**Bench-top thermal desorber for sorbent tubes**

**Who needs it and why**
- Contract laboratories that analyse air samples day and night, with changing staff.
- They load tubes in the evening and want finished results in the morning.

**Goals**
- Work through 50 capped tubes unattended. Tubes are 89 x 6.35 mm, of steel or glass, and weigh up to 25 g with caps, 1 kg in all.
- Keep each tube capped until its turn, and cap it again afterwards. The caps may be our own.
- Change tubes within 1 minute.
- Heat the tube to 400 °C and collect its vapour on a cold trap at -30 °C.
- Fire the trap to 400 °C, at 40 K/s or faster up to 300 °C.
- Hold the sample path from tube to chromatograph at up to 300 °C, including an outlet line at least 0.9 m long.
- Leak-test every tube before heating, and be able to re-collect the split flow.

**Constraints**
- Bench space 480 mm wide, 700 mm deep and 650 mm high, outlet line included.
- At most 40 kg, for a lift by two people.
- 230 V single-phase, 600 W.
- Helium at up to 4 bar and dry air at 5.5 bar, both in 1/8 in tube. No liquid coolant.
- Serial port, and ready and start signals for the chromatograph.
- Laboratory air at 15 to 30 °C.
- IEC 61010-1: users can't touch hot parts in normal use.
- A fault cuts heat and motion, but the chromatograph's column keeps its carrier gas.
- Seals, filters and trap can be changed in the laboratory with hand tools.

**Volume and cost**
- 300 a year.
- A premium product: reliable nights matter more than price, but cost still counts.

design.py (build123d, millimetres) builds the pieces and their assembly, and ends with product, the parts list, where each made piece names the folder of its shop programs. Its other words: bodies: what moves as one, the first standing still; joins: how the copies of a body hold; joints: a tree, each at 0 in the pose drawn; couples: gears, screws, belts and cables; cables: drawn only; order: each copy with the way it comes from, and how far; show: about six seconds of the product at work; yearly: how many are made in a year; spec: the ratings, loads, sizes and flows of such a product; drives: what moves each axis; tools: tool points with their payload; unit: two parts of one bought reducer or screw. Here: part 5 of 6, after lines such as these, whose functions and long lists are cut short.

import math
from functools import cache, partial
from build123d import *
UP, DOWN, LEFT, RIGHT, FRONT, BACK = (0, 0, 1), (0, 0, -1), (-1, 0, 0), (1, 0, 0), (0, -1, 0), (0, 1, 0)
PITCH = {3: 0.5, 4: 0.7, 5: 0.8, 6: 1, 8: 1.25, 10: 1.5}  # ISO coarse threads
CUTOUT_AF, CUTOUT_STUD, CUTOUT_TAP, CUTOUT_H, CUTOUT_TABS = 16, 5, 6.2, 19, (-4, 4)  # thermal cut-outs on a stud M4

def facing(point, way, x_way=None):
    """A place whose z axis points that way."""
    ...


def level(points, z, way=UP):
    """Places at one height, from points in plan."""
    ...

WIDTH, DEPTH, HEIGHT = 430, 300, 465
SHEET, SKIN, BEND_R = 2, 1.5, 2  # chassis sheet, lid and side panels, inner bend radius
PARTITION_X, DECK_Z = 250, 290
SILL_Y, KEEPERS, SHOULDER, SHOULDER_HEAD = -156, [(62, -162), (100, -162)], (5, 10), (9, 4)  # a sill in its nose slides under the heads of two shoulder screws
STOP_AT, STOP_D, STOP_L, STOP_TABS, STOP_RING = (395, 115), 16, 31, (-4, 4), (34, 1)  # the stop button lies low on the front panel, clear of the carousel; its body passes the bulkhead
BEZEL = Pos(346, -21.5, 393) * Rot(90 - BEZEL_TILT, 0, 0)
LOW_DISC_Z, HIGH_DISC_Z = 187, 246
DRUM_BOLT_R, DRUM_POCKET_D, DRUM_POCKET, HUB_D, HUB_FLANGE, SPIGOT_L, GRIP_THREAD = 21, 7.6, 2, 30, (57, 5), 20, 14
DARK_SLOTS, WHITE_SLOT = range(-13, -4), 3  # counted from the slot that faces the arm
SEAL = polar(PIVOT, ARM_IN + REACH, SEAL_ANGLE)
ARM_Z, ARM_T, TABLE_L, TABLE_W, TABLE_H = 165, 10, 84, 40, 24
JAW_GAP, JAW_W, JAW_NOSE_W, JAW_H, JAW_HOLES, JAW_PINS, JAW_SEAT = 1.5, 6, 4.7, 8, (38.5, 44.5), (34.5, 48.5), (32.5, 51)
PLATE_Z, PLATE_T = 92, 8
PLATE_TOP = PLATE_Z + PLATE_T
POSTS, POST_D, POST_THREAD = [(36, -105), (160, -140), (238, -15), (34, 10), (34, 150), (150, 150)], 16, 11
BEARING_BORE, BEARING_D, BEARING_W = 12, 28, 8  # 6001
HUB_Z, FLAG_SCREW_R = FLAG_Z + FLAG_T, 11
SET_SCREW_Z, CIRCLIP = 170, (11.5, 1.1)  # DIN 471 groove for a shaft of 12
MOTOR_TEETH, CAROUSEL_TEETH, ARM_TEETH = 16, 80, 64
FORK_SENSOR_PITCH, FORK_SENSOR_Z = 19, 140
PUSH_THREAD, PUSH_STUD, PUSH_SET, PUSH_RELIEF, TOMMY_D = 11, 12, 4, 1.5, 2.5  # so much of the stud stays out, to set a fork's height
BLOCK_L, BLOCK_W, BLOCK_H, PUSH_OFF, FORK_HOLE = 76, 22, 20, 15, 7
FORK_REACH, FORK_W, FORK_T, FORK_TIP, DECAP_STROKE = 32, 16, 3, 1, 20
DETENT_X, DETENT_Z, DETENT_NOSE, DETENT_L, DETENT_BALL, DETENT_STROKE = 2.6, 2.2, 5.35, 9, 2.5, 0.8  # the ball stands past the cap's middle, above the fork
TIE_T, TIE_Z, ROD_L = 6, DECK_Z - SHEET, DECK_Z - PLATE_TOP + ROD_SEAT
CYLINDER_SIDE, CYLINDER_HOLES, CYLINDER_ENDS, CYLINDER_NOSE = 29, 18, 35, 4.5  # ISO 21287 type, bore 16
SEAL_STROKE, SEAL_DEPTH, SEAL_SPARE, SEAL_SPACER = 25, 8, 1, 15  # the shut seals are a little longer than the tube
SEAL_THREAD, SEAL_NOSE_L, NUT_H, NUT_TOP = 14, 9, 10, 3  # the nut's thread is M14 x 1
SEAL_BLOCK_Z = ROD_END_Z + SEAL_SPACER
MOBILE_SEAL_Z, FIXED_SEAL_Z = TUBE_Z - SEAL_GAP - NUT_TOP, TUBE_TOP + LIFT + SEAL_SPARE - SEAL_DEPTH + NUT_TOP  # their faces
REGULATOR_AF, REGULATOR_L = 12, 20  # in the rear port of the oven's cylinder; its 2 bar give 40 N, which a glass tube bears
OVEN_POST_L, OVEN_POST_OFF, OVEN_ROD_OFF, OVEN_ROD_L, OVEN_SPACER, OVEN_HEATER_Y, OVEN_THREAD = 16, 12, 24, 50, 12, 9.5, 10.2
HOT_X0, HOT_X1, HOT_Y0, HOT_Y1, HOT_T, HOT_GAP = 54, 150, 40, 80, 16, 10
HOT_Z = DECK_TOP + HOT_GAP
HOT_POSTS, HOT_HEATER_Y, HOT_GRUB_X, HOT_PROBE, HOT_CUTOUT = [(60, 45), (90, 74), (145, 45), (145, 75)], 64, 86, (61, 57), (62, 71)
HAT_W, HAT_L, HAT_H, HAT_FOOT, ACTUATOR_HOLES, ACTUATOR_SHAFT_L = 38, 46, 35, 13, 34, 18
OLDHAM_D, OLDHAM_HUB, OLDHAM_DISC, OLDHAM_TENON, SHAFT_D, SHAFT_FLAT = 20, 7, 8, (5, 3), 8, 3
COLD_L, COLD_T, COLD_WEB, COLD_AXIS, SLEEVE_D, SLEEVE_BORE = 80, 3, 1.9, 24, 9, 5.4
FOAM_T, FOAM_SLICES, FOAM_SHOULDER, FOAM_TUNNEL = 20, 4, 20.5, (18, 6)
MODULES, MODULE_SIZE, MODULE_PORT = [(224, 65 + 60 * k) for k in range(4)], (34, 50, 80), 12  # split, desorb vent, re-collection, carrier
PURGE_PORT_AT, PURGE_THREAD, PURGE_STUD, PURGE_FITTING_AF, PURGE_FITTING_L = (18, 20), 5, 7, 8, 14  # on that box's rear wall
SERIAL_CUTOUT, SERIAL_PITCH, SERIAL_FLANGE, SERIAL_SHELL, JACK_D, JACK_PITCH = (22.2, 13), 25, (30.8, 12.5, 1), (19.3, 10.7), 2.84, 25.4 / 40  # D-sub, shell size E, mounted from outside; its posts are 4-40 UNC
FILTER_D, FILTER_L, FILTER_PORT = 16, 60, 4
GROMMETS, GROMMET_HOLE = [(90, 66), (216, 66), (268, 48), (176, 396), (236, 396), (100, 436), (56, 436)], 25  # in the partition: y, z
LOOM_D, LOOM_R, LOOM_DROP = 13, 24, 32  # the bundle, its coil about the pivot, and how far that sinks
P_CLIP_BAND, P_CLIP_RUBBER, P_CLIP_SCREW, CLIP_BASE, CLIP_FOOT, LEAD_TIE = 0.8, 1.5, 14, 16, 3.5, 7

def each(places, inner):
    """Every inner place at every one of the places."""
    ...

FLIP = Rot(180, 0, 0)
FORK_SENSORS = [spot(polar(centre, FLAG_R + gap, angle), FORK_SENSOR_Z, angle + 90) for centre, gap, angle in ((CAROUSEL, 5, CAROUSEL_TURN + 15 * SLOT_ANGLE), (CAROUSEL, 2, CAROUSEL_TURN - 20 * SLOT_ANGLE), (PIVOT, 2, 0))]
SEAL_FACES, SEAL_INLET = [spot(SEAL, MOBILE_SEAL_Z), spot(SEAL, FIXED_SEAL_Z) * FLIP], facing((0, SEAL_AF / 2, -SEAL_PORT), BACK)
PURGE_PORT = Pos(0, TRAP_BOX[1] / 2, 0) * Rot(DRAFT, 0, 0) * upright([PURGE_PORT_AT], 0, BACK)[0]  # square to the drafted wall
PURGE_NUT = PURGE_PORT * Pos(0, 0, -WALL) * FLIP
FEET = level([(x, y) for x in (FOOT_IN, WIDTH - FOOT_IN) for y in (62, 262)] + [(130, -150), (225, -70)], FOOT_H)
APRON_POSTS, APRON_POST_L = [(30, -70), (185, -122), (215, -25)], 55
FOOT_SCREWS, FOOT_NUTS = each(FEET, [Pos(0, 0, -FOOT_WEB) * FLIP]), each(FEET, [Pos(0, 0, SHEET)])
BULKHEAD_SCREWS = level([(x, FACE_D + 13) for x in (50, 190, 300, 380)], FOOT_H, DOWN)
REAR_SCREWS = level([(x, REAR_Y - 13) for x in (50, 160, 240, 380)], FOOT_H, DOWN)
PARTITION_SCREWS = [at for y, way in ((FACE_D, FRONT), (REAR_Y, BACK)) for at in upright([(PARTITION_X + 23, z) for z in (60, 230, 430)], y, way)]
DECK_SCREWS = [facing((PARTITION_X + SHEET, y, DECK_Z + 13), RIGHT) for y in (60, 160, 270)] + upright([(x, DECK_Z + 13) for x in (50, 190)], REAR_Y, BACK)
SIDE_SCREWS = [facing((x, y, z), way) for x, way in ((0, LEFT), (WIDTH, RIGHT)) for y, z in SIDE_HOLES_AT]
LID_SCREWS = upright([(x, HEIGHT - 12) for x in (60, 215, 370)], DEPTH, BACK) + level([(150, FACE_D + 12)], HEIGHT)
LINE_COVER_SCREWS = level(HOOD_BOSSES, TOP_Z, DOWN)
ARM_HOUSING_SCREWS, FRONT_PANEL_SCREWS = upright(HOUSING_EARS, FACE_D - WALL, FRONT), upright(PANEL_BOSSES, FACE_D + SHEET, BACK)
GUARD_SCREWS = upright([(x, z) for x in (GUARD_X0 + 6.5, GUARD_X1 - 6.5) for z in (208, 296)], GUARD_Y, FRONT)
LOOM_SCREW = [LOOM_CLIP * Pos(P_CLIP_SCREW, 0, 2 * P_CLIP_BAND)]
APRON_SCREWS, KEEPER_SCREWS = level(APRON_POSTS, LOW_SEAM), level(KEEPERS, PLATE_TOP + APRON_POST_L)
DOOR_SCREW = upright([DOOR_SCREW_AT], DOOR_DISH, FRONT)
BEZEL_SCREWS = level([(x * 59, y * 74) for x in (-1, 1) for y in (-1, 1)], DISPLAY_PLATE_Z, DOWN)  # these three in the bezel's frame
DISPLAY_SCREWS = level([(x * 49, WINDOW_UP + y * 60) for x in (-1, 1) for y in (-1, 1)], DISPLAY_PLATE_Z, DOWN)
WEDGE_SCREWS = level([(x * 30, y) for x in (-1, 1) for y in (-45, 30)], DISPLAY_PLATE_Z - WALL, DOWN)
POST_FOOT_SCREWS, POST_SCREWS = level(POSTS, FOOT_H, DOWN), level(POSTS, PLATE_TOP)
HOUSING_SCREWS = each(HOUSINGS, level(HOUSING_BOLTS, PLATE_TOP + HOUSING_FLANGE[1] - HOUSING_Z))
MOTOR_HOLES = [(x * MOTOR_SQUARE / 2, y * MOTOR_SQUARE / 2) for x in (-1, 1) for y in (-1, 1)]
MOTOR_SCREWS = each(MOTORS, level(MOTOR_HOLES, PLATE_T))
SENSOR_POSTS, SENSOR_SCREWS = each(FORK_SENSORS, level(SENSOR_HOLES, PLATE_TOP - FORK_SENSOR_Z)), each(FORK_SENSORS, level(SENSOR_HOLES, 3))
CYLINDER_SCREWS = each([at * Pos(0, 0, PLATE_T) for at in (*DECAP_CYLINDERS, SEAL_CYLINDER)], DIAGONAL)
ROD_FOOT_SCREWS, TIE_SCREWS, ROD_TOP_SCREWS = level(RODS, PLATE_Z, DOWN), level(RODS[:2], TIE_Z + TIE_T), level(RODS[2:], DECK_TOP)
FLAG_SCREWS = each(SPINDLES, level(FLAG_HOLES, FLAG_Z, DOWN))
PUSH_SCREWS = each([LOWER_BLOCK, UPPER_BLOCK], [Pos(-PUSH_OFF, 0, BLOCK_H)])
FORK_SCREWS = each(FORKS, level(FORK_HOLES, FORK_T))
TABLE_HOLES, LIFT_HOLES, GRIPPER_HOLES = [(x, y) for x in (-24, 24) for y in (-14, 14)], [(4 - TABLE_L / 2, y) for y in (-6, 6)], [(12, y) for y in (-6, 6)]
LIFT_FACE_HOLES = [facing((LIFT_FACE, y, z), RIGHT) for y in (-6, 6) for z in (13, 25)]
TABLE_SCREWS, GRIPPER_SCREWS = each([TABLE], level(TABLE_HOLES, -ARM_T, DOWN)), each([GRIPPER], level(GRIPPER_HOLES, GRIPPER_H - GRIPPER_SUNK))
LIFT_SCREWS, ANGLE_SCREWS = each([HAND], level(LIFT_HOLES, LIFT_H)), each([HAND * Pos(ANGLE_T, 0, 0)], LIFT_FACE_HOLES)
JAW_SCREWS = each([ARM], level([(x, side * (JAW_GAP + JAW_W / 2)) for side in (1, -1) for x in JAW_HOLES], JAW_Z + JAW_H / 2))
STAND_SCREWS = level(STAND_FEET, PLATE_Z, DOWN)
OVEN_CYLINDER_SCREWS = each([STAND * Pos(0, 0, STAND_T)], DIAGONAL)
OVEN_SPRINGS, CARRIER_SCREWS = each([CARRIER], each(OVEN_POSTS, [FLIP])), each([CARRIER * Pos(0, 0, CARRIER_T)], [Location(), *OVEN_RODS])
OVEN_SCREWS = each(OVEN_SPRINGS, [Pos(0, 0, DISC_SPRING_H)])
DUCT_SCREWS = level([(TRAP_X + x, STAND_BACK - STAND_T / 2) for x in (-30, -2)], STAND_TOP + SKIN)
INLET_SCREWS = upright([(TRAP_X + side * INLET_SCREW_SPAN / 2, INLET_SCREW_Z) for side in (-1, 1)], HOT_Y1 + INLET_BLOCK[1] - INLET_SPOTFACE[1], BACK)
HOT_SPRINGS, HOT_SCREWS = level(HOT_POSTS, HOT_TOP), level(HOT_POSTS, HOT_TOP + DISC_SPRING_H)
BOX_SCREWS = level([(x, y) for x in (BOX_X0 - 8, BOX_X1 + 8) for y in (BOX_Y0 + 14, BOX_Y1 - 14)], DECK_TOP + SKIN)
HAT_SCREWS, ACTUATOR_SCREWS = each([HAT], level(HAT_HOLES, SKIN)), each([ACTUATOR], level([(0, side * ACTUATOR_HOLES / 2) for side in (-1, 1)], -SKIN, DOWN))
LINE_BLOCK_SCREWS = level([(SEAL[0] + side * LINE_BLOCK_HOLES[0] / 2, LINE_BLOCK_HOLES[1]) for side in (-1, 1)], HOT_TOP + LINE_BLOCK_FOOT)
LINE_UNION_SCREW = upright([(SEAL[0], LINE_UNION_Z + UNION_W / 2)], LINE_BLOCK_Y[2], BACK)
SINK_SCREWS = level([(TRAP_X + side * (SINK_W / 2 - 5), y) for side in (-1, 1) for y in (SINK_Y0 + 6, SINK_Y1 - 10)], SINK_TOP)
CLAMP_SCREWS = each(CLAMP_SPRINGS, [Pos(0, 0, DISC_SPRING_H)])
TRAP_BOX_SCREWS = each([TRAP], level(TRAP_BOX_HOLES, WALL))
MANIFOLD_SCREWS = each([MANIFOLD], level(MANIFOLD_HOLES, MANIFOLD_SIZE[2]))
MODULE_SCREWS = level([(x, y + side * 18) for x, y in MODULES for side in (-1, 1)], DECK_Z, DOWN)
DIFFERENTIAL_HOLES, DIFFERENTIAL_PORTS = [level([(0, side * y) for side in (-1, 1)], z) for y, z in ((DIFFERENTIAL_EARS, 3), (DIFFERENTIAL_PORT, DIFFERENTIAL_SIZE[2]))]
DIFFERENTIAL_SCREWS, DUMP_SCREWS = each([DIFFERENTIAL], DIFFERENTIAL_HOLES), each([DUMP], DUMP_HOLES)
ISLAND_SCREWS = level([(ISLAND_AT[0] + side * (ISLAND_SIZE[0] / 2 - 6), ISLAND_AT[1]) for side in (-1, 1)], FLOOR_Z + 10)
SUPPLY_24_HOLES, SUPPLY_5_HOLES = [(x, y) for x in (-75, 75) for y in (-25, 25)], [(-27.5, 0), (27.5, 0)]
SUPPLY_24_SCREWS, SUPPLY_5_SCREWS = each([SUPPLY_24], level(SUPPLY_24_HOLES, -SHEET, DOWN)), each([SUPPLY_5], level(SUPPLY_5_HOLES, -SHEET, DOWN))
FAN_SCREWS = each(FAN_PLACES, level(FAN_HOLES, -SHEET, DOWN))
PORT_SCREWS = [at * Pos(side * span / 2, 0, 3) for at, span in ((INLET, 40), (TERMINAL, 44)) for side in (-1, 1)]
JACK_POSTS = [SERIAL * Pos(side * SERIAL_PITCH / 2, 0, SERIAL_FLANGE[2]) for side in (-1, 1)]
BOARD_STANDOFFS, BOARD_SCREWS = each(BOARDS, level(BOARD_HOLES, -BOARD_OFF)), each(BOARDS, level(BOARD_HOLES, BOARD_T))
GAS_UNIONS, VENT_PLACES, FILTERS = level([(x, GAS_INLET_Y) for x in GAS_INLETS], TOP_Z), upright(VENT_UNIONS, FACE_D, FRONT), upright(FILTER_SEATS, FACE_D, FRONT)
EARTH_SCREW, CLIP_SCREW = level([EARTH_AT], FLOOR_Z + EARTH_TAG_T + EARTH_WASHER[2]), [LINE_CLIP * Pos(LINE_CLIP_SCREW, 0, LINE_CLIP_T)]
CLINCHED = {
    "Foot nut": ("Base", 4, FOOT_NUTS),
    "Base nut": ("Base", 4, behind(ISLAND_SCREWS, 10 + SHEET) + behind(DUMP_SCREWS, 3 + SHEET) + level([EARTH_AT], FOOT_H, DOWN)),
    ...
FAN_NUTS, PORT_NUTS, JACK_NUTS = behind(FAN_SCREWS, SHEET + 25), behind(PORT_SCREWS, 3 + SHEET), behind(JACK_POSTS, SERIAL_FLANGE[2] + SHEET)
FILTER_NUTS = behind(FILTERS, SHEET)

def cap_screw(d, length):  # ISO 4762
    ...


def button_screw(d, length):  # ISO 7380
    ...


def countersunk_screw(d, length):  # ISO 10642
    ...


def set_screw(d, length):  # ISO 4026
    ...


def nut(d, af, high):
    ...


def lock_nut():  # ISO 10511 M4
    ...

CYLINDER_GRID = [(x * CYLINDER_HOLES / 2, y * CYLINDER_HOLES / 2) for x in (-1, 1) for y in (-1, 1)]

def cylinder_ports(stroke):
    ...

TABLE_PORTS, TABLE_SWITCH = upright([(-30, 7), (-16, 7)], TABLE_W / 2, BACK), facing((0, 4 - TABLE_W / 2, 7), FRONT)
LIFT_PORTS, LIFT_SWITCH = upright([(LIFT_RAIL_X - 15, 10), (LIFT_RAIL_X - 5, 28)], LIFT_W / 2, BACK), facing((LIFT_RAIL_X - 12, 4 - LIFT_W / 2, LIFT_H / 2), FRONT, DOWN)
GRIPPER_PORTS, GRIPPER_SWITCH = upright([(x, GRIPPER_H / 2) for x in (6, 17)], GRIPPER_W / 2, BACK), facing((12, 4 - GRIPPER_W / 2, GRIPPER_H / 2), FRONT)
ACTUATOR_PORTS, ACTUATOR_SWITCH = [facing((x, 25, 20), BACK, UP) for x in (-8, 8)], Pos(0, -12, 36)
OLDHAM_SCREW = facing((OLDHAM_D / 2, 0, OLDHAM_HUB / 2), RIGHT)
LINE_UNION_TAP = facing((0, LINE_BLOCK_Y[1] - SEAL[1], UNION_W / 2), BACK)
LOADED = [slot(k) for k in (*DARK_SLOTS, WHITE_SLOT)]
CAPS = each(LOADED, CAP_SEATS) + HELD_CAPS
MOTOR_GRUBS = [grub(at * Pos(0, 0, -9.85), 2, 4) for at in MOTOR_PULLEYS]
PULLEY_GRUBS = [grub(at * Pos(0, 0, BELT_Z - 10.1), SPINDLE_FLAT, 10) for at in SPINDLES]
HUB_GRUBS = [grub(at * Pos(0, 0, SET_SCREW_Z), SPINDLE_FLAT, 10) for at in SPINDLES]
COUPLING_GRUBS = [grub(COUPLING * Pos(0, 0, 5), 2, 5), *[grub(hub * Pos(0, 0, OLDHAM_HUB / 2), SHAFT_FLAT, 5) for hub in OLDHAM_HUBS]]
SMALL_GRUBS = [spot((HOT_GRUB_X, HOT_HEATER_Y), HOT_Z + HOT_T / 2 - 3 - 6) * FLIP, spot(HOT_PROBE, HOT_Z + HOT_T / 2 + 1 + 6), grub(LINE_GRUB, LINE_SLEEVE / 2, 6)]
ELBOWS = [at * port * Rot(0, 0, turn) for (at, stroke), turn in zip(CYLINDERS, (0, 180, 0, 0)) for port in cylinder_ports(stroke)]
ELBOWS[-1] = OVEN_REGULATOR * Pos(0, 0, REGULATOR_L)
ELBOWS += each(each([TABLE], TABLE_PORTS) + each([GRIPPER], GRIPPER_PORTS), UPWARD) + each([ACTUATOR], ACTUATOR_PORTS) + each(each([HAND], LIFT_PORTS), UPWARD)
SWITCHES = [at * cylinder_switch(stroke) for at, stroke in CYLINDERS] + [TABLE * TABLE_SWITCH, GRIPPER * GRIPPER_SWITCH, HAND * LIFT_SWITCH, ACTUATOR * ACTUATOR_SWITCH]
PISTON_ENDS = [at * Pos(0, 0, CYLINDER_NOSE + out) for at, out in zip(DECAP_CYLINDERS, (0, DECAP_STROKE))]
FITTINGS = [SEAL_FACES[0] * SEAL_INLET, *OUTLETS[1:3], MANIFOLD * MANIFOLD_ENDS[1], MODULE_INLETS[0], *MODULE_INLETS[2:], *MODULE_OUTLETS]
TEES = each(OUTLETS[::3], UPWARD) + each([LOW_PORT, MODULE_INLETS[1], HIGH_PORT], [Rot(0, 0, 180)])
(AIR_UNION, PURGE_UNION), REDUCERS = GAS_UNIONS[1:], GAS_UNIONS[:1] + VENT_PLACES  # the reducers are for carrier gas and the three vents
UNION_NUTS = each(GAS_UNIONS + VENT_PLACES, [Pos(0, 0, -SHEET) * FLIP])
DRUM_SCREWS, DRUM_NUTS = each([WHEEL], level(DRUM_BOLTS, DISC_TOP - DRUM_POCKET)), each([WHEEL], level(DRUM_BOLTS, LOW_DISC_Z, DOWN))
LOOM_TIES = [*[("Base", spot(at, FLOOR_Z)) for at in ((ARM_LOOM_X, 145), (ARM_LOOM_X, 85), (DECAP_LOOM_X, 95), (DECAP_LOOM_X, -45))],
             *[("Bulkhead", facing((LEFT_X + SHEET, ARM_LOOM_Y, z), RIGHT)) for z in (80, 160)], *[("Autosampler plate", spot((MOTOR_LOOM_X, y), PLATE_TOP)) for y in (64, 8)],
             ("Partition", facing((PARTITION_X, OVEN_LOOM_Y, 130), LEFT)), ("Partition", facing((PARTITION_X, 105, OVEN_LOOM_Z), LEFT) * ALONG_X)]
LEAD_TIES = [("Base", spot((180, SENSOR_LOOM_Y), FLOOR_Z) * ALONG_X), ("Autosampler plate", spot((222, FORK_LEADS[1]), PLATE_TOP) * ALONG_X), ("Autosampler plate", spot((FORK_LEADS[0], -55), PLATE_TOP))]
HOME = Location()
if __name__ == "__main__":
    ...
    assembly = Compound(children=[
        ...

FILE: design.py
        *[at * cap_screw(5, 16) for at in POST_SCREWS],  # Post screw
        *[at * cap_screw(4, 14) for at in HOUSING_SCREWS],  # Housing screw
        *[at * cap_screw(3, 12) for at in MOTOR_SCREWS],  # Motor screw
        *[at * cap_screw(3, 8) for at in SENSOR_SCREWS],  # Sensor screw
        *[at * cap_screw(4, 14) for at in CYLINDER_SCREWS],  # Cylinder screw
        *[at * countersunk_screw(4, 12) for at in ROD_FOOT_SCREWS],  # Rod foot screw
        *[at * cap_screw(4, 14) for at in TIE_SCREWS],  # Tie bar screw
        *[at * button_screw(4, 12) for at in ROD_TOP_SCREWS],  # Rod top screw
        *[at * button_screw(3, 6) for at in FLAG_SCREWS],  # Flag screw
        *[at * button_screw(4, 30) for at in PUSH_SCREWS],  # Push rod screw
        *[at * countersunk_screw(3, 8) for at in FORK_SCREWS],  # Fork screw
        *[at * button_screw(4, 16) for at in TABLE_SCREWS],  # Table screw
        *[at * cap_screw(3, 45) for at in LIFT_SCREWS],  # Lift screw
        *[at * button_screw(3, 10) for at in ANGLE_SCREWS],  # Gripper bracket screw
        *[at * cap_screw(3, 25) for at in GRIPPER_SCREWS],  # Gripper screw
        *[at * cap_screw(3, 16) for at in JAW_SCREWS],  # Jaw screw
        *[at * cap_screw(4, 70) for at in DRUM_SCREWS],  # Drum screw
        *[at * cap_screw(5, 16) for at in STAND_SCREWS],  # Stand screw
        *[at * button_screw(4, 18) for at in OVEN_CYLINDER_SCREWS],  # Oven cylinder screw
        *[at * button_screw(4, 35) for at in OVEN_SCREWS],  # Oven screw
        *[at * cap_screw(4, 14) for at in CARRIER_SCREWS],  # Carrier screw
        *[at * button_screw(4, 35) for at in HOT_SCREWS],  # Valve plate screw
        *[at * button_screw(4, 6) for at in BOX_SCREWS],  # Valve box screw
        *[at * button_screw(3, 6) for at in HAT_SCREWS],  # Bracket screw
        *[at * button_screw(4, 6) for at in ACTUATOR_SCREWS],  # Actuator screw
        *[at * cap_screw(3, 25) for at in INLET_SCREWS],  # Inlet block screw
        *[at * cap_screw(3, 12) for at in LINE_BLOCK_SCREWS + LINE_UNION_SCREW],  # Line block screw
        *[at * cap_screw(4, 14) for at in SINK_SCREWS],  # Sink screw
        *[at * cap_screw(4, 20) for at in CLAMP_SCREWS],  # Clamp screw
        *[at * cap_screw(3, 8) for at in TRAP_BOX_SCREWS],  # Trap box screw
        *[at * cap_screw(4, 25) for at in MANIFOLD_SCREWS],  # Manifold screw
        *[at * button_screw(4, 6) for at in MODULE_SCREWS],  # Module screw
        *[at * button_screw(3, 8) for at in DIFFERENTIAL_SCREWS],  # Transducer screw
        *[at * cap_screw(4, 14) for at in ISLAND_SCREWS],  # Island screw
        *[at * button_screw(4, 8) for at in DUMP_SCREWS],  # Dump valve screw
        *[at * button_screw(4, 5) for at in SUPPLY_24_SCREWS],  # Main supply screw
        *[at * button_screw(3, 4) for at in SUPPLY_5_SCREWS],  # Logic supply screw
        *[at * button_screw(4, 35) for at in FAN_SCREWS],  # Fan screw
        *[at * button_screw(3, 8) for at in PORT_SCREWS],  # Port screw
        *[at * button_screw(6, 10) for at in CLIP_SCREW],  # Line clip screw
        *[at * button_screw(3, 6) for at in BOARD_SCREWS],  # Board screw
        *[at * set_screw(3, 4) for at in MOTOR_GRUBS],  # Motor pulley set screw
        *[at * set_screw(5, 10) for at in PULLEY_GRUBS],  # Pulley set screw
        *[at * set_screw(5, 10) for at in HUB_GRUBS],  # Hub set screw
        *[at * set_screw(4, 5) for at in COUPLING_GRUBS],  # Coupling set screw
        *[at * set_screw(3, 6) for at in SMALL_GRUBS],  # Set screw
        *[at * lock_nut() for at in DRUM_NUTS],  # Drum nut
        *[at * lock_nut() for at in FAN_NUTS],  # Fan nut
        *[at * nut(3, 5.5, 2.4) for at in PORT_NUTS],  # Port nut
        *[at * nut(4, 7, 2) for at in PISTON_ENDS],  # Push rod nut
    ])


def made(material, finish, **more):
    return {"material": material, "finish": finish, **more}


def unit(name, material, finish, grams=None, **more):
    return {"bought": name, "material": material, "finish": finish, **({"grams": grams} if grams else {}), **more}


def threads(places, d, depth, male=False, pitch=None):
    """Threads that run in from each place."""
    return [{"male": male, "d": d, "pitch": pitch or PITCH[d], "from": list(at.position), "to": list((at * Pos(0, 0, -depth)).position)} for at in places]


def standoff_unit(d, length, material="brass", finish="nickel"):
    return unit(f"hexagon standoff M{d} x {length}, male and female", material, finish, threads=threads([HOME], d, 2 * d, True) + threads([Pos(0, 0, length)], d, min(2.5 * d, length - 2)))


def cylinder_unit(stroke, moving):
    name = f"double-acting compact air cylinder, bore 16, stroke {stroke}, with magnet"
    if moving:
        return unit(name, "stainless steel", "stainless steel", 20, threads=threads([Pos(0, 0, CYLINDER_NOSE)], 4, 10))
    return unit(name, "aluminium", "aluminium", 72 + stroke, threads=threads(level(CYLINDER_GRID, 0), 4, 8) + threads(cylinder_ports(stroke), 5, 4.5))


def pulley_unit(teeth, bore, hub_d, hub_l, screw):
    return unit(f"flanged HTD 3M timing pulley with {teeth} teeth, 9 wide, bore {bore}, one set screw", "aluminium 6061", "aluminium", threads=threads([facing((hub_d / 2, 0, -6.35 - hub_l / 2), RIGHT)], screw, (hub_d - bore) / 2))


def rod_unit(length):
    return unit(f"hardened and ground shaft 8 h6 x {length}, M4 in both ends", "hardened shaft steel", "ground steel", threads=threads([FLIP, Pos(0, 0, length)], 4, 12))


WHITE, WHITE_PAINT, ZINC, ALU, STEEL = "#dcddd8 plastic", "#dcddd8 paint", "zinc steel", "aluminium", "stainless steel"
GALVANISED, AL6061, SS303, SS304, SS316 = "galvanised steel DX51D", "aluminium 6061-T6", "stainless steel 303", "stainless steel 304", "stainless steel 316"
M5_STUD = threads([HOME], 5, 4, True)
STEPPER, SLIDE, GRIPS = "stepper motor NEMA 17 with a socket for its lead, 0.42 N m, 1.7 A", "guided air cylinder with slide table, two bores 8 x 40", "parallel gripper: air cylinder of bore 16 with rack and pinion, stroke 10, 40 N a jaw"
LIFTS = "guided air cylinder with slide table, bore 10 x 10"
PLUNGER, OLDHAM_UNIT = "ball plunger M4 x 9, slot, steel, 4 to 9 N", "Oldham coupling 20 x 22 with bronze disc, bores 8, 5 N m, 1 mm offset"
ROTARY_VALVE, VANE, BELT = "six-port two-position rotary gas valve, 300 C, with one blanking nut, foot with a cross hole", "rotary air vane actuator size 30 with magnet and two adjustable stops, 1.8 N m at 5 bar", "timing belt round-tooth 3 mm, 9 wide, endless, 300 long, 100 teeth"
MODULE_THREADS = threads(level([(0, side * 18) for side in (-1, 1)], 0, DOWN), 4, 8) + threads(level([(0, side * MODULE_PORT) for side in (-1, 1)], MODULE_SIZE[2]), 5, 5)

MADE = {
    "Base": made(GALVANISED, ZINC), "Bulkhead": made(GALVANISED, ZINC), "Rear panel": made(GALVANISED, ZINC), "Partition": made(GALVANISED, ZINC), "Deck": made(GALVANISED, ZINC),
    "Lid": made("steel DC01", WHITE_PAINT), "Side panel": made("steel DC01", "#aebae4 paint"), "Bay guard": made("steel DC01", "black paint"), "Air duct": made("aluminium 5052-H32", ALU),
    "Hood": made("ABS V0", WHITE, inside="dark grey paint"), "Line cover": made("ABS V0", WHITE), "Arm housing": made("ABS V0", WHITE), "Apron": made("ABS V0", WHITE), "Front panel": made("ABS V0", WHITE),
    "Access panel": made("ABS V0", WHITE), "Bezel": made("ABS V0", "#b4c6da plastic"), "Display plate": made("aluminium 5052-H32", ALU), "Line collar": made("acetal (POM)", WHITE),
    "Autosampler plate": made(AL6061, "black anodised aluminium"), "Post": made(AL6061, ALU), "Bearing housing": made(AL6061, ALU), "Spindle": made(SS303, STEEL),
    "Slot disc": made(SS304, STEEL), "Home flag": made(SS304, STEEL), "Carousel hub": made(AL6061, ALU, threads=threads([Pos(0, 0, LOW_DISC_Z - HUB_Z + SPIGOT_L)], 6, GRIP_THREAD) + threads([facing((HUB_D / 2, 0, SET_SCREW_Z - HUB_Z), RIGHT)], 5, 9)),
    "Clip disc": made("acetal (POM)", "#efede8 plastic"), "Drum": made("ABS", "#e4e4e0 plastic"), "Centre grip": made("ABS", "#efede8 plastic"),
    "Dark cap": made("PTFE", "#3a2016 plastic", folder="cap"), "White cap": made("PTFE", "white plastic", folder="cap"),
    "Arm": made(AL6061, "black anodised aluminium"), "Gripper bracket": made("aluminium 6063-T6", ALU), "Jaw": made(SS303, STEEL), "Tie bar": made(AL6061, ALU), "Slide block": made(AL6061, "black anodised aluminium"), "Decapper fork": made(SS303, STEEL),
    "Lower push rod": made(SS303, STEEL), "Upper push rod": made(SS303, STEEL),
    "Mobile seal": made(SS316, STEEL, threads=threads([Pos(0, 0, -2.2)], SEAL_THREAD, SEAL_NOSE_L - 4.2, True, 1) + threads([Pos(0, 0, SEAL_BLOCK_Z + BLOCK_H - MOBILE_SEAL_Z) * FLIP], 4, 8)
                        + threads([SEAL_INLET], 5, 5.5)),
    "Fixed seal": made(SS316, STEEL, threads=threads([Pos(0, 0, -2.2)], SEAL_THREAD, SEAL_NOSE_L - 4.2, True, 1) + threads([Pos(0, 0, FIXED_SEAL_Z - HOT_Z - 3)], 10, HOT_T - 3, True)),
    "Seal nut": made(SS316, STEEL, threads=threads([Pos(0, 0, -2)], SEAL_THREAD, NUT_H - NUT_TOP - 2, pitch=1)),
    "Oven stand": made(AL6061, "black anodised aluminium"), "Oven carrier": made(AL6061, ALU), "Oven block": made(AL6061, ALU), "Oven keeper": made(SS304, STEEL), "Inlet block": made(AL6061, ALU),
    "Valve plate": made(AL6061, ALU, threads=threads(level([SEAL], HOT_T), 10, HOT_T)), "Valve coupling": made(SS303, STEEL), "Valve box": made(SS304, STEEL), "Actuator bracket": made(SS304, STEEL), "Line block": made(AL6061, ALU),
    "Heat sink": made("aluminium 6063-T6", ALU), "Cold block": made("aluminium 6063-T6", ALU), "Cold block clamp": made("phenolic laminate", "brown plastic"), "Trap box": made("PPS-GF40", "black plastic"),
    "Trap insulation": made("foam", "dark grey foam"), "Gas manifold": made(SS316, STEEL),
    "Motion board": made("FR4", "green"), "Heater board": made("FR4", "green"), "Processor board": made("FR4", "green"), "Valve board": made("FR4", "green"),
}
BOUGHT = {
    "Touch display": unit("colour touch display 5.7 inch with its controller, 5 V 3 W", "glass", "#3c4258 plastic", 260, threads=threads(each(DISPLAY_SCREWS, [Pos(0, 0, -SHEET)]), 3, 5)),
    "Transfer line": unit("heated transfer line 24 V 80 W with thermocouple, thermal cut-out 330 C and fused silica liner", "silicone foam", "#f0e8e2 rubber", 450),
    "Foot": unit("rubber foot 20 x 15", "rubber", "black rubber"), "Grommet": unit("rubber grommet 25 x 19 x 2", "rubber", "black rubber"),
    "Line clip": unit("nylon P-clip for a hose of 35, one screw M6", "PA6", "white plastic", flexible=True), "Blanking plug": unit("snap-in blanking plug for a hole of 25", "PA6", "black plastic"),
    "Hose clip": unit("rubber-lined steel P-clip for a bundle of 13, one screw M5", "zinc steel", ZINC, 7.5),
    **{name: unit(f"self-adhesive tie base 16 x 16 with cable tie, bundle of {d}", "PA6", "white plastic", 1) for name, d in (("Loom tie", LOOM_D), ("Lead tie", LEAD_TIE))},
    **{name: {"bought": f"CLINCH M{d}", **({"material": "hardened stainless steel A286", "finish": STEEL} if sheet == "Valve box" else {})} for name, (sheet, d, _) in CLINCHED.items()},
    "Hood pin": {"bought": "ISO2338 4x16"}, "Arm housing pin": {"bought": "ISO2338 4x16"}, "Hood magnet": {"bought": "MAGNET 10x3"}, "Panel insert": {"bought": "INSERT M4x6"},
    "Apron standoff": standoff_unit(4, APRON_POST_L), "Sensor standoff": standoff_unit(3, FORK_SENSOR_Z - PLATE_TOP), "Seal standoff": standoff_unit(4, SEAL_SPACER), "Oven standoff": standoff_unit(4, OVEN_SPACER, SS303, STEEL),
    "Sill screw": unit("shoulder screw 5 x 10, M4, 12.9", "alloy steel 12.9", "blackened steel", 4, threads=threads([Pos(0, 0, -2)], 4, 6, True)),
    "Bearing outer ring": {"bought": "BEARING 6001"}, "Bearing inner ring": {"bought": "BEARING 6001"},
    "Circlip": unit("external circlip 12 x 1", "spring steel", "black steel", flexible=True),
    "Stepper motor": unit(STEPPER, "laminated steel", "black paint", 276, threads=threads(level(MOTOR_HOLES, 0), 3, 4.5)), "Stepper shaft": unit(STEPPER, SS303, "ground steel", 4),
    "Motor pulley": pulley_unit(MOTOR_TEETH, 5, 12, 7, 3), "Carousel pulley": pulley_unit(CAROUSEL_TEETH, BEARING_BORE, 33, 7.5, 5), "Arm pulley": pulley_unit(ARM_TEETH, BEARING_BORE, 33, 7.5, 5),
    "Carousel belt": unit(BELT, "rubber", "black rubber", 6, flexible=True), "Arm belt": unit(BELT, "rubber", "black rubber", 6, flexible=True),
    "Optical home switch": unit("slotted optical sensor 5 V, gap 5", "PBT", "black plastic", 3),
    "Rubber buffer": unit("rubber buffer 10 x 15, stud M4", "rubber", "black rubber", 3, threads=threads([HOME], 4, PLATE_T, True)),
    "Drive pin": {"bought": "ISO2338 6x16"}, "Drum pin": {"bought": "ISO2338 6x10"}, "Grip insert": {"bought": "INSERT M6x8"}, "Grip stud": {"bought": "ROD M6x55"},
    "Sorbent tube": unit("sorbent tube 6.35 x 89", SS316, STEEL, 9), "Cap ring": {"bought": "ORING 6x1", "material": "rubber FKM"},
    "Arm stop pin": {"bought": "ISO2338 6x70"}, "Arm dowel": {"bought": "ISO2338 3x8"}, "Hand dowel": {"bought": "ISO2338 2x6"},
    "Ball plunger": unit(PLUNGER, "mild steel", "blackened steel", 0.67, threads=threads([HOME], 4, DETENT_L, True)), "Detent ball": unit(PLUNGER, "hardened steel", "hardened steel", 0.064),
    "Disc spring": unit("disc spring DIN 2093 A, 8 x 4.2 x 0.4, 210 N", "spring steel 51CrV4", "black steel", 0.11, flexible=True),
    "Valve plate spring": unit("heat-resistant disc spring DIN 2093 A, 8 x 4.2 x 0.4, 210 N, to 500 C", "spring steel X22CrMoV12-1", STEEL, 0.11, flexible=True),
    "Reach cylinder": unit(SLIDE, "aluminium", ALU, 130, threads=threads(level(TABLE_HOLES, 0, DOWN), 4, 8) + threads(TABLE_PORTS, 5, 4.5)),
    "Reach table": unit(SLIDE, "aluminium", ALU, 100, threads=threads(level(LIFT_HOLES, TABLE_H), 3, 6)),
    "Lift cylinder": unit(LIFTS, "aluminium", ALU, 75, threads=threads(LIFT_PORTS, 5, 4.5)), "Lift table": unit(LIFTS, "aluminium", ALU, 35, threads=threads(LIFT_FACE_HOLES, 3, 6)),
    "Gripper": unit(GRIPS, "aluminium", ALU, 86, threads=threads(GRIPPER_PORTS, 5, 4.5)),
    "Gripper finger": unit(GRIPS, "stainless steel", STEEL, 7, threads=threads(level([(x, JAW_GAP + JAW_W / 2) for x in JAW_HOLES], JAW_H / 2), 3, JAW_H)),
    "Guide rod": rod_unit(ROD_L), "Oven rod": rod_unit(OVEN_ROD_L), "Bush": unit("polymer plain bush 8 x 10 x 20", "acetal (POM)", "#e0d8a8 plastic"),
    "Oven bush": unit("wrapped composite bush 8 x 10 x 12", "mild steel strip with sintered bronze and PTFE lining", "tin-plated steel", 2.54),
    "Decapper cylinder": cylinder_unit(DECAP_STROKE, False), "Decapper piston rod": cylinder_unit(DECAP_STROKE, True), "Cylinder": cylinder_unit(SEAL_STROKE, False), "Piston rod": cylinder_unit(SEAL_STROKE, True),
    "Elbow": unit("push-in elbow with flow control, M5, hose 4", "brass and PBT", "grey plastic", 5, threads=M5_STUD), "Cylinder sensor": unit("magnetic cylinder sensor with two taught switching points, 5 V, snaps into a T groove", "PA6", "black plastic", 2),
    "Oven regulator": unit("miniature in-line air pressure regulator with return check, preset to 2 bar, M5 male and female", "brass", "nickel", 15, threads=M5_STUD + threads([Pos(0, 0, REGULATOR_L)], 5, 4.5)),
    "Seal stud": {"bought": "ROD M4x35"}, "O-ring": {"bought": "ORING 6x1.8", "material": "rubber FFKM (perfluoroelastomer, 325 C)"}, "Filter disc": unit("stainless steel fibre filter disc 6.5 x 1", SS316, STEEL),
    "Oven post": unit("steatite ceramic spacer 8 x 4.3 x 16", "ceramic", "white ceramic"), "Valve plate post": unit("steatite ceramic spacer 8 x 4.3 x 10", "ceramic", "white ceramic"),
    "Oven heater": unit("cartridge heater 6 x 50, 24 V 100 W", SS304, STEEL, 6), "Valve heater": unit("cartridge heater 6 x 50, 24 V 100 W", SS304, STEEL, 6), "Thermocouple": unit("sheathed thermocouple type K, 2 x 20, with collar", SS304, STEEL),
    "Rotary valve": unit(ROTARY_VALVE, SS316, STEEL, 120), "Valve rotor": unit(ROTARY_VALVE, SS316, STEEL, 5), "Valve key pin": {"bought": "ISO2338 4x40"},
    "Oldham hub": unit(OLDHAM_UNIT, SS303, STEEL, threads=threads([OLDHAM_SCREW], 4, (OLDHAM_D - SHAFT_D) / 2)), "Oldham disc": unit(OLDHAM_UNIT, "phosphor bronze", "bronze"),
    "Rotary actuator": unit(VANE, "aluminium", ALU, 190, threads=threads(level([(0, side * ACTUATOR_HOLES / 2) for side in (-1, 1)], 0, DOWN), 4, 8) + threads(ACTUATOR_PORTS, 5, 4.5)), "Actuator shaft": unit(VANE, "stainless steel", STEEL, 18),
    **{name: unit(f"formed ceramic fibre insulation, 6 thick, {form}", "ceramic", "#4a4844 ceramic", grams) for name, form, grams in (("Insulation liner", "box", 45), ("Liner plug", "plug", 1), ("Inlet cuff", "cuff", 4), ("Trap bush", "flanged bush", 0.5))},
    "Oven jacket": unit("formed ceramic fibre insulation, 4 thick, channel", "ceramic", "#4a4844 ceramic", 7),
    **{name: unit(f"ceramic bimetal thermal cut-out {degrees} C, normally closed, stud M4", "ceramic", "white ceramic", 7, threads=threads([HOME], 4, CUTOUT_STUD, True))
       for name, degrees in (("Thermal cut-out", 350), ("Oven cut-out", 450), ("Sink cut-out", 70))},
    "Trap cut-out": unit("miniature bimetal thermal cut-out 100 C, normally closed, with leads", SS304, STEEL, 1),
    "Purge fitting": unit("bulkhead push-in fitting M5, tube 1/8 in", "brass", "nickel", 4, threads=threads([HOME], PURGE_THREAD, PURGE_STUD, True)), "Purge nut": {"bought": "ISO4035 M5"},
    "Trap union": unit("straight compression union, trap tube 3 to capillary 1/16 in, with nut, graphite ferrule and ceramic washer", SS316, STEEL),
    "Line union": unit("compression tee, tube 3 to two capillaries 1/16 in, with nuts, graphite ferrule and mounting hole M3", SS316, STEEL, threads=threads([LINE_UNION_TAP], 3, 5)),
    "Seal tee": unit("positionable compression branch tee, M5 to two capillaries 1/16 in", SS316, STEEL, threads=M5_STUD),
    "Gas tee": unit("positionable compression run tee, M5 to two capillaries 1/16 in", SS316, STEEL, threads=M5_STUD),
    "Thermal pad": unit("self-adhesive graphite thermal pad 40 x 80 x 0.2", "graphite", "dark grey paint", 0.7),
    "Peltier cooler": unit("two-stage Peltier module 40 x 40, 12 V 3 A", "ceramic", "white ceramic", 34), "Cold trap": unit("packed quartz trap tube with directly wound ribbon heater 24 V 80 W, two zirconia centring stars, thermocouple and rear fitting", "quartz glass", STEEL, 14),
    "Gas solenoid valve": unit("two-way solenoid valve 24 V 0.7 W, manifold stud M5", "brass", "nickel", 45, threads=M5_STUD), "Pressure transducer": unit("pressure transducer 0 to 700 kPa, M5", SS316, STEEL, 15, threads=M5_STUD),

    "Differential transducer": unit("wet/wet differential pressure transducer 0 to 10 kPa, bears 700 kPa on either port, M5", SS316, STEEL, 95, threads=threads(DIFFERENTIAL_PORTS, 5, 5)),
    "Gallery plug": unit("flush sealing plug M5 with coated thread", SS316, STEEL, threads=threads([HOME], 5, 5, True)),
    "Flow module": unit("mass flow controller 200 mL/min, 24 V", "aluminium", "dark grey paint", 380, threads=MODULE_THREADS), "Pressure module": unit("electronic pressure controller 0 to 400 kPa, 24 V", "aluminium", "dark grey paint", 380, threads=MODULE_THREADS),
    "Vent filter": unit("refillable charcoal filter for a panel, M16 x 1, two compression ports 1/16 in", "aluminium", ALU, 30, threads=threads([HOME], FILTER_D, 10, True, 1)),
    "Filter nut": unit("panel nut M16 x 1, 19 across flats", "brass", "nickel", threads=threads([Pos(0, 0, 4)], FILTER_D, 4, pitch=1)), "Gas fitting": unit("compression fitting M5 to capillary 1/16 in", SS316, STEEL, threads=M5_STUD),
    "Bulkhead union": unit("bulkhead compression union for tube 1/8 in", SS316, STEEL, threads=threads([HOME], 8, 14, True)), "Union nut": {"bought": "ISO4035 M8"},
    "Purge union": unit("bulkhead compression union for tube 1/8 in, with screen and orifice of 0.1", SS316, STEEL, threads=threads([HOME], 8, 14, True)),
    "Reducing union": unit("reducing bulkhead compression union, tube 1/8 in to capillary 1/16 in", SS316, STEEL, threads=threads([HOME], 8, 14, True)),
    "Air valve island": unit("valve island, eight 5/2 double-solenoid valves 24 V 1 W, hose 4", "aluminium", "light grey plastic", 700),
    "Air dump valve": unit("3/2 soft-start and dump solenoid valve 24 V 2 W, vents without current", "aluminium", "light grey plastic", 110),
    "Main supply": unit("enclosed power supply 24 V 600 W, 25 A, 225 x 124 x 41", "aluminium", ALU, 980, threads=threads(level(SUPPLY_24_HOLES, 0, DOWN), 4, 4)),
    "Logic supply": unit("enclosed power supply 5 V 25 W, 5 A, 78 x 51 x 28", "aluminium", ALU, 170, threads=threads(level(SUPPLY_5_HOLES, 0, DOWN), 3, 3)),
    "Mains inlet": unit("IEC appliance inlet with switch, fuse and filter, C14, 10 A, screwed", "PA6", "black plastic", 70), "Serial socket": unit("D-sub socket, 9 poles", "PBT", "nickel", 8),
    "Jack post": unit("D-sub jack post 4-40 UNC x 8", "brass", "nickel", threads=threads([HOME], JACK_D, 8, True, JACK_PITCH)), "Jack nut": unit("small hexagon nut 4-40 UNC", "brass", "nickel", threads=threads([Pos(0, 0, 1.6)], JACK_D, 1.6, pitch=JACK_PITCH)),
    "Ready and start socket": unit("panel terminal socket, 6 poles", "PA6", "green plastic", 9), "Fan": unit("ball-bearing fan 80 x 25, 24 V 5 W, 100 m3/h, 110 Pa", "PBT", "black plastic", 85),
    "Stop button": unit("latching emergency stop button, M16 x 1, one normally closed contact with direct opening", "PA6", "red plastic", 20, threads=threads([HOME], STOP_D, 10, True, 1)),
    "Stop ring": unit("self-adhesive yellow ring for a stop button, 34 x 16.5 x 1", "PA6", "yellow plastic", 1),
    "Stop nut": unit("panel nut M16 x 1, 19 across flats", "brass", "nickel", threads=threads([Pos(0, 0, 4)], STOP_D, 4, pitch=1)),
    "Earth terminal": unit("insulated ring terminal M4", "copper", "yellow plastic", 1), "Earth washer": unit("toothed lock washer M4, DIN 6798 A, 8 x 4.3 x 0.5", ZINC, ZINC), "Board standoff": {"bought": "STANDOFF M3x10"},
}
SCREWS = {
    "Foot screw": ("ISO7380 M4x12", FOOT_SCREWS), "Bulkhead screw": ("ISO7380 M4x6", BULKHEAD_SCREWS), "Rear panel screw": ("ISO7380 M4x6", REAR_SCREWS),
    "Partition screw": ("ISO7380 M4x6", PARTITION_SCREWS), "Deck screw": ("ISO7380 M4x6", DECK_SCREWS), "Side panel screw": ("ISO7380 M4x6", SIDE_SCREWS),
    "Lid screw": ("ISO7380 M4x6", LID_SCREWS), "Earth screw": ("ISO7380 M4x6", EARTH_SCREW), "Access panel screw": ("ISO7380 M4x6", DOOR_SCREW),
    "Line cover screw": ("TAPPING 3.5x13", LINE_COVER_SCREWS), "Arm housing screw": ("ISO7380 M4x8", ARM_HOUSING_SCREWS), "Front panel screw": ("TAPPING 3.5x13", FRONT_PANEL_SCREWS),
    "Guard screw": ("ISO7380 M4x6", GUARD_SCREWS), "Hose clip screw": ("ISO7380 M5x8", LOOM_SCREW), "Duct screw": ("ISO7380 M3x6", DUCT_SCREWS),
    "Rod top screw": ("ISO7380 M4x12", ROD_TOP_SCREWS), "Flag screw": ("ISO7380 M3x6", FLAG_SCREWS), "Dump valve screw": ("ISO7380 M4x8", DUMP_SCREWS),
    "Apron screw": ("ISO7380 M4x12", APRON_SCREWS), "Bezel screw": ("TAPPING 2.9x9.5", each([BEZEL], BEZEL_SCREWS)), "Display screw": ("ISO7380 M3x6", each([BEZEL], DISPLAY_SCREWS)),
    "Wedge screw": ("ISO7380 M4x8", each([BEZEL], WEDGE_SCREWS)), "Post foot screw": ("ISO7380 M5x10", POST_FOOT_SCREWS), "Post screw": ("ISO4762 M5x16", POST_SCREWS),
    "Housing screw": ("ISO4762 M4x14", HOUSING_SCREWS), "Motor screw": ("ISO4762 M3x12", MOTOR_SCREWS), "Sensor screw": ("ISO4762 M3x8", SENSOR_SCREWS),
    "Cylinder screw": ("ISO4762 M4x14", CYLINDER_SCREWS), "Rod foot screw": ("ISO10642 M4x12", ROD_FOOT_SCREWS), "Tie bar screw": ("ISO4762 M4x14", TIE_SCREWS),
    "Push rod screw": ("ISO7380 M4x30", PUSH_SCREWS), "Fork screw": ("ISO10642 M3x8", FORK_SCREWS), "Table screw": ("ISO7380 M4x16", TABLE_SCREWS),
    "Lift screw": ("ISO4762 M3x45", LIFT_SCREWS), "Gripper bracket screw": ("ISO7380 M3x10", ANGLE_SCREWS), "Gripper screw": ("ISO4762 M3x25", GRIPPER_SCREWS),
    "Jaw screw": ("ISO4762 M3x16", JAW_SCREWS), "Drum screw": ("ISO4762 M4x70", DRUM_SCREWS), "Stand screw": ("ISO4762 M5x16", STAND_SCREWS),
    "Oven cylinder screw": ("ISO7380 M4x18", OVEN_CYLINDER_SCREWS), "Oven screw": ("ISO7380 M4x35", OVEN_SCREWS), "Carrier screw": ("ISO4762 M4x14", CARRIER_SCREWS),
    "Valve plate screw": ("ISO7380 M4x35", HOT_SCREWS), "Valve box screw": ("ISO7380 M4x6", BOX_SCREWS), "Bracket screw": ("ISO7380 M3x6", HAT_SCREWS),
    "Actuator screw": ("ISO7380 M4x6", ACTUATOR_SCREWS), "Inlet block screw": ("ISO4762 M3x25", INLET_SCREWS), "Line block screw": ("ISO4762 M3x12", LINE_BLOCK_SCREWS + LINE_UNION_SCREW),
    "Sink screw": ("ISO4762 M4x14", SINK_SCREWS), "Clamp screw": ("ISO4762 M4x20", CLAMP_SCREWS),
    "Trap box screw": ("ISO4762 M3x8", TRAP_BOX_SCREWS), "Manifold screw": ("ISO4762 M4x25", MANIFOLD_SCREWS), "Module screw": ("ISO7380 M4x6", MODULE_SCREWS),
    "Transducer screw": ("ISO7380 M3x8", DIFFERENTIAL_SCREWS), "Island screw": ("ISO4762 M4x14", ISLAND_SCREWS), "Main supply screw": ("ISO7380 M4x5", SUPPLY_24_SCREWS),
    "Logic supply screw": ("ISO7380 M3x4", SUPPLY_5_SCREWS), "Fan screw": ("ISO7380 M4x35", FAN_SCREWS), "Port screw": ("ISO7380 M3x8", PORT_SCREWS),
    "Line clip screw": ("ISO7380 M6x10", CLIP_SCREW), "Board screw": ("ISO7380 M3x6", BOARD_SCREWS), "Motor pulley set screw": ("ISO4026 M3x4", MOTOR_GRUBS),
    "Pulley set screw": ("ISO4026 M5x10", PULLEY_GRUBS), "Hub set screw": ("ISO4026 M5x10", HUB_GRUBS), "Coupling set screw": ("ISO4026 M4x5", COUPLING_GRUBS),
    "Set screw": ("ISO4026 M3x6", SMALL_GRUBS), "Drum nut": ("ISO10511 M4", DRUM_NUTS), "Fan nut": ("ISO10511 M4", FAN_NUTS),
    "Port nut": ("ISO4032 M3", PORT_NUTS), "Push rod nut": ("ISO4035 M4", PISTON_ENDS),
}
STAINLESS_SCREWS = ("Side panel screw", "Access panel screw", "Oven screw", "Valve plate screw", "Inlet block screw", "Line block screw", "Set screw")  # those in sight, and the hot ones, which so grow nearly as aluminium does


# Copies by name, and the steps that put them in
def named(piece, *numbers):
    return [f"{piece}-{n}" for n in numbers]


def every(piece, count):
    return named(piece, *range(1, count + 1))


def axis_of(at, local=UP):
    return [round(v, 4) for v in (at * Pos(local)).position - at.position]


def put(copies, way, travel, **more):
    return {"put": [copies] if isinstance(copies, str) else copies, "from": list(way), "travel": travel, **more}


def first(*copies):
    return {"put": list(copies)}


def fit(piece, places, travel, numbers=None, way=UP):
    """Each copy goes in along its own axis; those that come from one side go together."""
    ways = {}
    for n in numbers or range(1, len(places) + 1):
        ways.setdefault(tuple(axis_of(places[n - 1], way)), []).append(f"{piece}-{n}")
    return [put(copies, side, travel) for side, copies in ways.items()]


def screw(piece, *numbers, travel=0):
    size, places = SCREWS[piece]
    return fit(piece, places, travel or float(size.partition("x")[2] or 6) + 6, numbers)


def clinch(*nuts):
    return [step for name in nuts for step in fit(name, CLINCHED[name][2], 3)]


def group(name, steps, way=None, travel=0, **more):
    return [{"group": name, "steps": steps}, {"put": [f"@{name}"], **({"from": list(way), "travel": travel} if way else {}), **more}]


def spindle_steps(n):
    """A belt-driven spindle with its motor: 1 is the carousel's, 2 the arm's."""
    wheel = "Carousel" if n == 1 else "Arm"
    rings = lambda k: [f"Bearing outer ring-{k}", f"Bearing inner ring-{k}"]
    return [
        *group(f"spindle {n}", [first(f"Bearing housing-{n}"), put(rings(2 * n - 1), DOWN, 12), put(rings(2 * n), UP, 12), put(f"Spindle-{n}", UP, 90), put(f"Circlip-{n}", DOWN, 32)], UP, 40),
        *screw("Housing screw", *range(3 * n - 2, 3 * n + 1)),
        *group(f"motor {n}", [first(f"Stepper motor-{n}", f"Stepper shaft-{n}"), put(f"Motor pulley-{n}", DOWN, 22), *screw("Motor pulley set screw", n)], UP, 30),
        put(f"{wheel} pulley-1", DOWN, 25), *screw("Pulley set screw", n),
        {"put": [f"{wheel} belt-1"], "in_place": "wound"},  # the endless belt is laid over both pulleys, and the motor slid out until it is taut
        *screw("Motor screw", *range(4 * n - 3, 4 * n + 1))]


def cylinder_steps(body, rod, k, *between):
    """A cylinder with its two elbows, and what goes under them."""
    return [first(body, rod), *between, *fit("Elbow", ELBOWS, 8, (2 * k - 1, 2 * k))]


def block_steps(k):
    return [first(f"Slide block-{k}"), put(named("Bush", 2 * k - 1, 2 * k), UP, 22)]


def seal_steps(n, way):
    return [put(f"Filter disc-{n}", way, 10), put(f"O-ring-{n}", way, 6), put(f"Seal nut-{n}", way, 10)]


CAP_NAMES = every("Dark cap", 2 * len(DARK_SLOTS)) + every("White cap", 4)


def cap_steps(k, way, travel):
    return group(f"cap {k}", [first(CAP_NAMES[k - 1]), *fit("Cap ring", CAPS, 6, (k,), DOWN)], way, travel)


def tube_steps(n):
    return group(f"tube {n}", [first(f"Sorbent tube-{n}"), *cap_steps(2 * n - 1, UP, 12), *cap_steps(2 * n, DOWN, 12)], axis_of(LOADED[n - 1], RIGHT), 13)


def ties(sheet):
    """The tie bases that stick on one piece."""
    return [put(f"{piece}-{n}", axis_of(at), 3) for piece, seats in (("Loom tie", LOOM_TIES), ("Lead tie", LEAD_TIES)) for n, (owner, at) in enumerate(seats, 1) if owner == sheet]


AUTOSAMPLER = [
    first("Autosampler plate-1"), *ties("Autosampler plate"), *spindle_steps(1), *spindle_steps(2),
    *group("hub", [first("Carousel hub-1"), put(every("Drive pin", 2), UP, 10), put("Slot disc-1", DOWN, 5), *screw("Flag screw", 1, 2)], UP, 25), *screw("Hub set screw", 1),
    put(every("Sensor standoff", 6), UP, 10), *fit("Optical home switch", FORK_SENSORS, 12, (1, 2), FRONT), *screw("Sensor screw", 1, 2, 3, 4),
    put(every("Rubber buffer", 2), UP, 12), put(every("Apron standoff", len(APRON_POSTS + KEEPERS)), UP, 12),
    put(every("Guide rod", 4), UP, 6), *screw("Rod foot screw"),
    *group("lower cylinder", cylinder_steps("Decapper cylinder-1", "Decapper piston rod-1", 1), DOWN, 10),
    *group("upper cylinder", cylinder_steps("Decapper cylinder-2", "Decapper piston rod-2", 2), DOWN, 30),
    *group("seal cylinder", cylinder_steps("Cylinder-1", "Piston rod-1", 3), DOWN, 10), *screw("Cylinder screw"),
    *[step for k, rod_ in enumerate(("Lower push rod-1", "Upper push rod-1"), 1) for step in group(f"push rod {k}", [first(rod_), put(f"Push rod nut-{k}", DOWN, PUSH_STUD)], UP, 15)],
    put("Seal standoff-1", UP, 15), put("Seal stud-1", UP, 12),
    *[step for k in (1, 2) for step in (*group(f"fork {k}", [*block_steps(k), put(f"Decapper fork-{k}", UP, 5), *screw("Fork screw", 2 * k - 1, 2 * k)], UP, 170),
                                        *screw("Push rod screw", k))],
    put("Tie bar-1", UP, 5), *screw("Tie bar screw"),
    *group("seal block", block_steps(3), UP, 185),
    *group("mobile seal", [first("Mobile seal-1"), *seal_steps(1, UP)], UP, 10), *fit("Gas fitting", FITTINGS, 6, (1,)),
    *group("oven drive", [
        first("Oven stand-1"), put(every("Oven bush", 2), FRONT, 14), *group("oven cylinder", cylinder_steps("Cylinder-2", "Piston rod-2", 4, put("Oven regulator-1", DOWN, 8)), BACK, 10), *screw("Oven cylinder screw"),
        *group("oven", [
            first("Oven carrier-1"), put([*every("Oven rod", 2), "Oven standoff-1"], BACK, 5), *screw("Carrier screw"), put(every("Oven post", 2), FRONT, 5),
            *group("oven block", [first("Oven block-1"), put("Oven heater-1", DOWN, 55), put("Thermocouple-1", DOWN, 22), put("Oven keeper-1", DOWN, 8),
                                  put("Oven cut-out-1", RIGHT, 8), put("Oven jacket-1", BACK, 30)], FRONT, 8),
            put(named("Disc spring", 1, 2), BACK, 3), *screw("Oven screw")], FRONT, 55)],
        UP, 10), *screw("Stand screw"),
    *group("arm", [
        first("Arm-1"), put("Arm stop pin-1", DOWN, 12), put(named("Arm dowel", 1, 2), UP, 6),
        put(["Reach cylinder-1", "Reach table-1"], UP, 6), *screw("Table screw"), put("Home flag-1", DOWN, 5), *screw("Flag screw", 3, 4), put(named("Arm dowel", 3, 4), UP, 6),
        *group("lift", cylinder_steps("Lift cylinder-1", "Lift table-1", 8), UP, 6), *screw("Lift screw"),
        *group("gripper bracket", [first("Gripper bracket-1"), put(named("Arm dowel", 5, 6), BACK, 6), put(named("Arm dowel", 7, 8), UP, 6)], FRONT, 5), *screw("Gripper bracket screw"),
        *group("gripper", [first("Gripper-1"), put("Gripper finger-1", RIGHT, 25), put("Gripper finger-2", LEFT, 25), put(every("Hand dowel", 4), UP, 5),
                           put(every("Jaw", 2), UP, 5), *screw("Jaw screw")], UP, 5), *screw("Gripper screw")], UP, 24), *screw("Hub set screw", 2),
    *fit("Optical home switch", FORK_SENSORS, 12, (3,), FRONT), *screw("Sensor screw", 5, 6), *fit("Elbow", ELBOWS, 8, range(9, 13)),
    put("Sorbent tube-11", UP, 130), *cap_steps(len(CAPS) - 1, RIGHT, 15), *cap_steps(len(CAPS), RIGHT, 15),
    *[put([f"Ball plunger-{k}", f"Detent ball-{k}"], FRONT, 10) for k in (1, 2)],  # each detent is set against a cap
]
DECK = [
    first("Deck-1"), *clinch("Deck nut", "Small deck nut"), put(named("Grommet", 8, 9), UP, 8), put("Heat sink-1", UP, 45), *screw("Sink screw"),
    put("Sink cut-out-1", UP, 8), put("Thermal pad-1", UP, 5), put("Peltier cooler-1", UP, 5), put("Peltier cooler-2", UP, 5), *group("cold block", [first("Cold block-1"), put("Thermal pad-2", DOWN, 5)], UP, 5),
    put(every("Cold block clamp", 2), UP, 35), put(named("Disc spring", *range(3, 9)), UP, 3), *screw("Clamp screw"),
    put("Trap cut-out-1", BACK, 50), *[put(slice_, BACK, COLD_L + 5) for slice_ in every("Trap insulation", FOAM_SLICES)],
    *group("trap box", [first("Trap box-1"), put(every("Trap bush", 2), BACK, 8), *fit("Purge fitting", [PURGE_PORT], 9), *fit("Purge nut", [PURGE_NUT], 6)], UP, 46), *screw("Trap box screw"),
    *group("manifold", [first("Gas manifold-1"), *fit("Gas tee", TEES, 6, (1, 2)), *fit("Gas fitting", FITTINGS, 6, (2, 3, 4)), put("Gallery plug-1", FRONT, 6), put("Pressure transducer-1", FRONT, 6)], UP, 5), *screw("Manifold screw"),
    put(every("Gas solenoid valve", 4), UP, 6), put([*every("Flow module", 3), "Pressure module-1", "Differential transducer-1"], UP, 5), *screw("Module screw"), *screw("Transducer screw"),
    *fit("Gas tee", TEES, 6, (3, 4, 5)), *fit("Gas fitting", FITTINGS, 6, range(5, len(FITTINGS) + 1)),
]
HEATED_VALVE = [
    put(every("Valve plate post", 4), UP, 5),
    *group("valve plate", [
        first("Valve plate-1"), *group("fixed seal", [first("Fixed seal-1"), *seal_steps(2, DOWN)], DOWN, 18), put("Seal tee-1", UP, 6), put("Thermal cut-out-1", UP, 8),
        put("Valve heater-1", LEFT, 55), put("Thermocouple-2", LEFT, 16), put(["Rotary valve-1", "Valve rotor-1"], UP, 12), put("Valve key pin-1", BACK, 42), *screw("Set screw", 1, 2),
        put("Inlet block-1", BACK, 5), *screw("Inlet block screw"), put("Valve coupling-1", UP, 12), *screw("Coupling set screw", 1),
        *group("line block", [first("Line block-1"), put("Line union-1", FRONT, 20), *screw("Line block screw", 3)], UP, 15), *screw("Line block screw", 1, 2)], UP, 45),
    put(every("Valve plate spring", len(HOT_POSTS)), UP, 3), *screw("Valve plate screw", 1, 2, travel=HEIGHT - HOT_Z), {"put": named("Valve plate screw", 3, 4), "path": [[0, 0, 80], [0, 15, 0], [0, 0, 100]]},
    put("Trap union-1", UP, 15), put("Insulation liner-1", UP, 85), *group("valve box", [first("Valve box-1"), *clinch("Valve box nut")], UP, 85),
    *screw("Valve box screw", 1, 2, travel=HEIGHT - DECK_Z), *screw("Valve box screw", 3, 4),
    put("Oldham hub-1", UP, 10), *screw("Coupling set screw", 2), put("Oldham disc-1", UP, 5),
    *group("actuator", [first("Actuator bracket-1"), put(["Rotary actuator-1", "Actuator shaft-1"], UP, 20), *screw("Actuator screw"), put("Oldham hub-2", DOWN, 10), *screw("Coupling set screw", 3),
                        *fit("Cylinder sensor", SWITCHES, 8, (8,))], UP, 15), *screw("Bracket screw"),
    *fit("Elbow", ELBOWS, 8, (13, 14)),
]
BOARD_NAMES = ["Motion board-1", "Heater board-1", "Valve board-1", "Processor board-1", "Valve board-2"]
ORDER = [
    first("Base-1"), *clinch("Foot nut", "Base nut"), put(every("Foot", len(FEET)), DOWN, 5), *screw("Foot screw"), put("Earth terminal-1", UP, 5), put("Earth washer-1", UP, 5), *screw("Earth screw"), *ties("Base"),
    put(["Main supply-1", "Logic supply-1", "Air valve island-1", "Air dump valve-1", *every("Post", len(POSTS))], UP, 20),
    *screw("Main supply screw"), *screw("Logic supply screw"), *screw("Island screw"), *screw("Dump valve screw"), *screw("Post foot screw"),
    *group("bulkhead", [first("Bulkhead-1"), *clinch("Bulkhead nut"), put("Grommet-10", BACK, 8), *ties("Bulkhead"), *fit("Reducing union", REDUCERS, 16, (2, 3, 4)), *fit("Union nut", UNION_NUTS, 14, (4, 5, 6)),
                        *fit("Vent filter", FILTERS, FILTER_L + 2), *fit("Filter nut", FILTER_NUTS, FILTER_L)], UP, 80), *screw("Bulkhead screw"),
    *group("autosampler", AUTOSAMPLER, path=[[0, 0, 65], [0, -180, 0]]), *screw("Post screw"), *fit("Cylinder sensor", SWITCHES, 8, range(1, 8)), put("Air duct-1", UP, 50), *screw("Duct screw"),
    *group("partition", [first("Partition-1"), *clinch("Partition nut"), put(every("Grommet", len(GROMMETS)), RIGHT, 8), *ties("Partition"), put(every("Board standoff", len(BOARD_STANDOFFS)), LEFT, 12),
                         put(BOARD_NAMES, RIGHT, 5), *screw("Board screw")], path=[[0, 25, 0], [0, 0, 450]]),
    *screw("Partition screw", 1, 2, 3),
    *group("deck", DECK, path=[[0, 0, 4], [0, 25, 0], [0, 0, 220]]), *screw("Deck screw", 1, 2, 3), *screw("Rod top screw"), *HEATED_VALVE,
    put("Apron-1", UP, 300), *screw("Apron screw"), put(every("Sill screw", len(KEEPERS)), UP, 15),
    *group("guard", [first("Bay guard-1"), *clinch("Guard nut"), put("Grommet-11", BACK, 8), put("Hose clip-1", UP, 5), *screw("Hose clip screw")], FRONT, 6), *screw("Guard screw"),
    *group("front panel", [
        first("Front panel-1"), put("Panel insert-1", FRONT, 8),
        put("Stop ring-1", FRONT, 5), put("Stop button-1", FRONT, STOP_L + 10), put("Stop nut-1", BACK, STOP_L + 10),
        *group("display", [first("Display plate-1"), *clinch("Display plate nut"), put("Touch display-1", axis_of(BEZEL), 5), *screw("Display screw"), put("Bezel-1", axis_of(BEZEL), 20), *screw("Bezel screw")], axis_of(BEZEL), 10),
        *screw("Wedge screw")], FRONT, 20), *screw("Front panel screw", travel=DEPTH), put("Access panel-1", FRONT, 8), *screw("Access panel screw"),
    *group("rear panel", [first("Rear panel-1"), *clinch("Rear panel nut", "Line clip nut"), put(every("Fan", 2), FRONT, 5), *screw("Fan screw"), *screw("Fan nut"),
                          put(["Mains inlet-1", "Serial socket-1", "Ready and start socket-1"], BACK, 28), *screw("Port screw"), *screw("Port nut"), *fit("Jack post", JACK_POSTS, 10), *fit("Jack nut", JACK_NUTS, 8),
                          *fit("Reducing union", REDUCERS, 16, (1,)), put(["Bulkhead union-1", "Purge union-1"], UP, 16), *fit("Union nut", UNION_NUTS, 14, (1, 2, 3))], BACK, 40),
    *screw("Rear panel screw"), *screw("Partition screw", 4, 5, 6), *screw("Deck screw", 4, 5),
    put("Cold trap-1", BACK, 210), put("Inlet cuff-1", UP, 55), put("Blanking plug-1", BACK, 10),  # the trap goes in by the hatch; its nut is tightened in the open, before the cuff goes over it
    *group("lid", [first("Lid-1"), put("Line cover-1", UP, 5), *screw("Line cover screw")], UP, 25), *screw("Lid screw"),
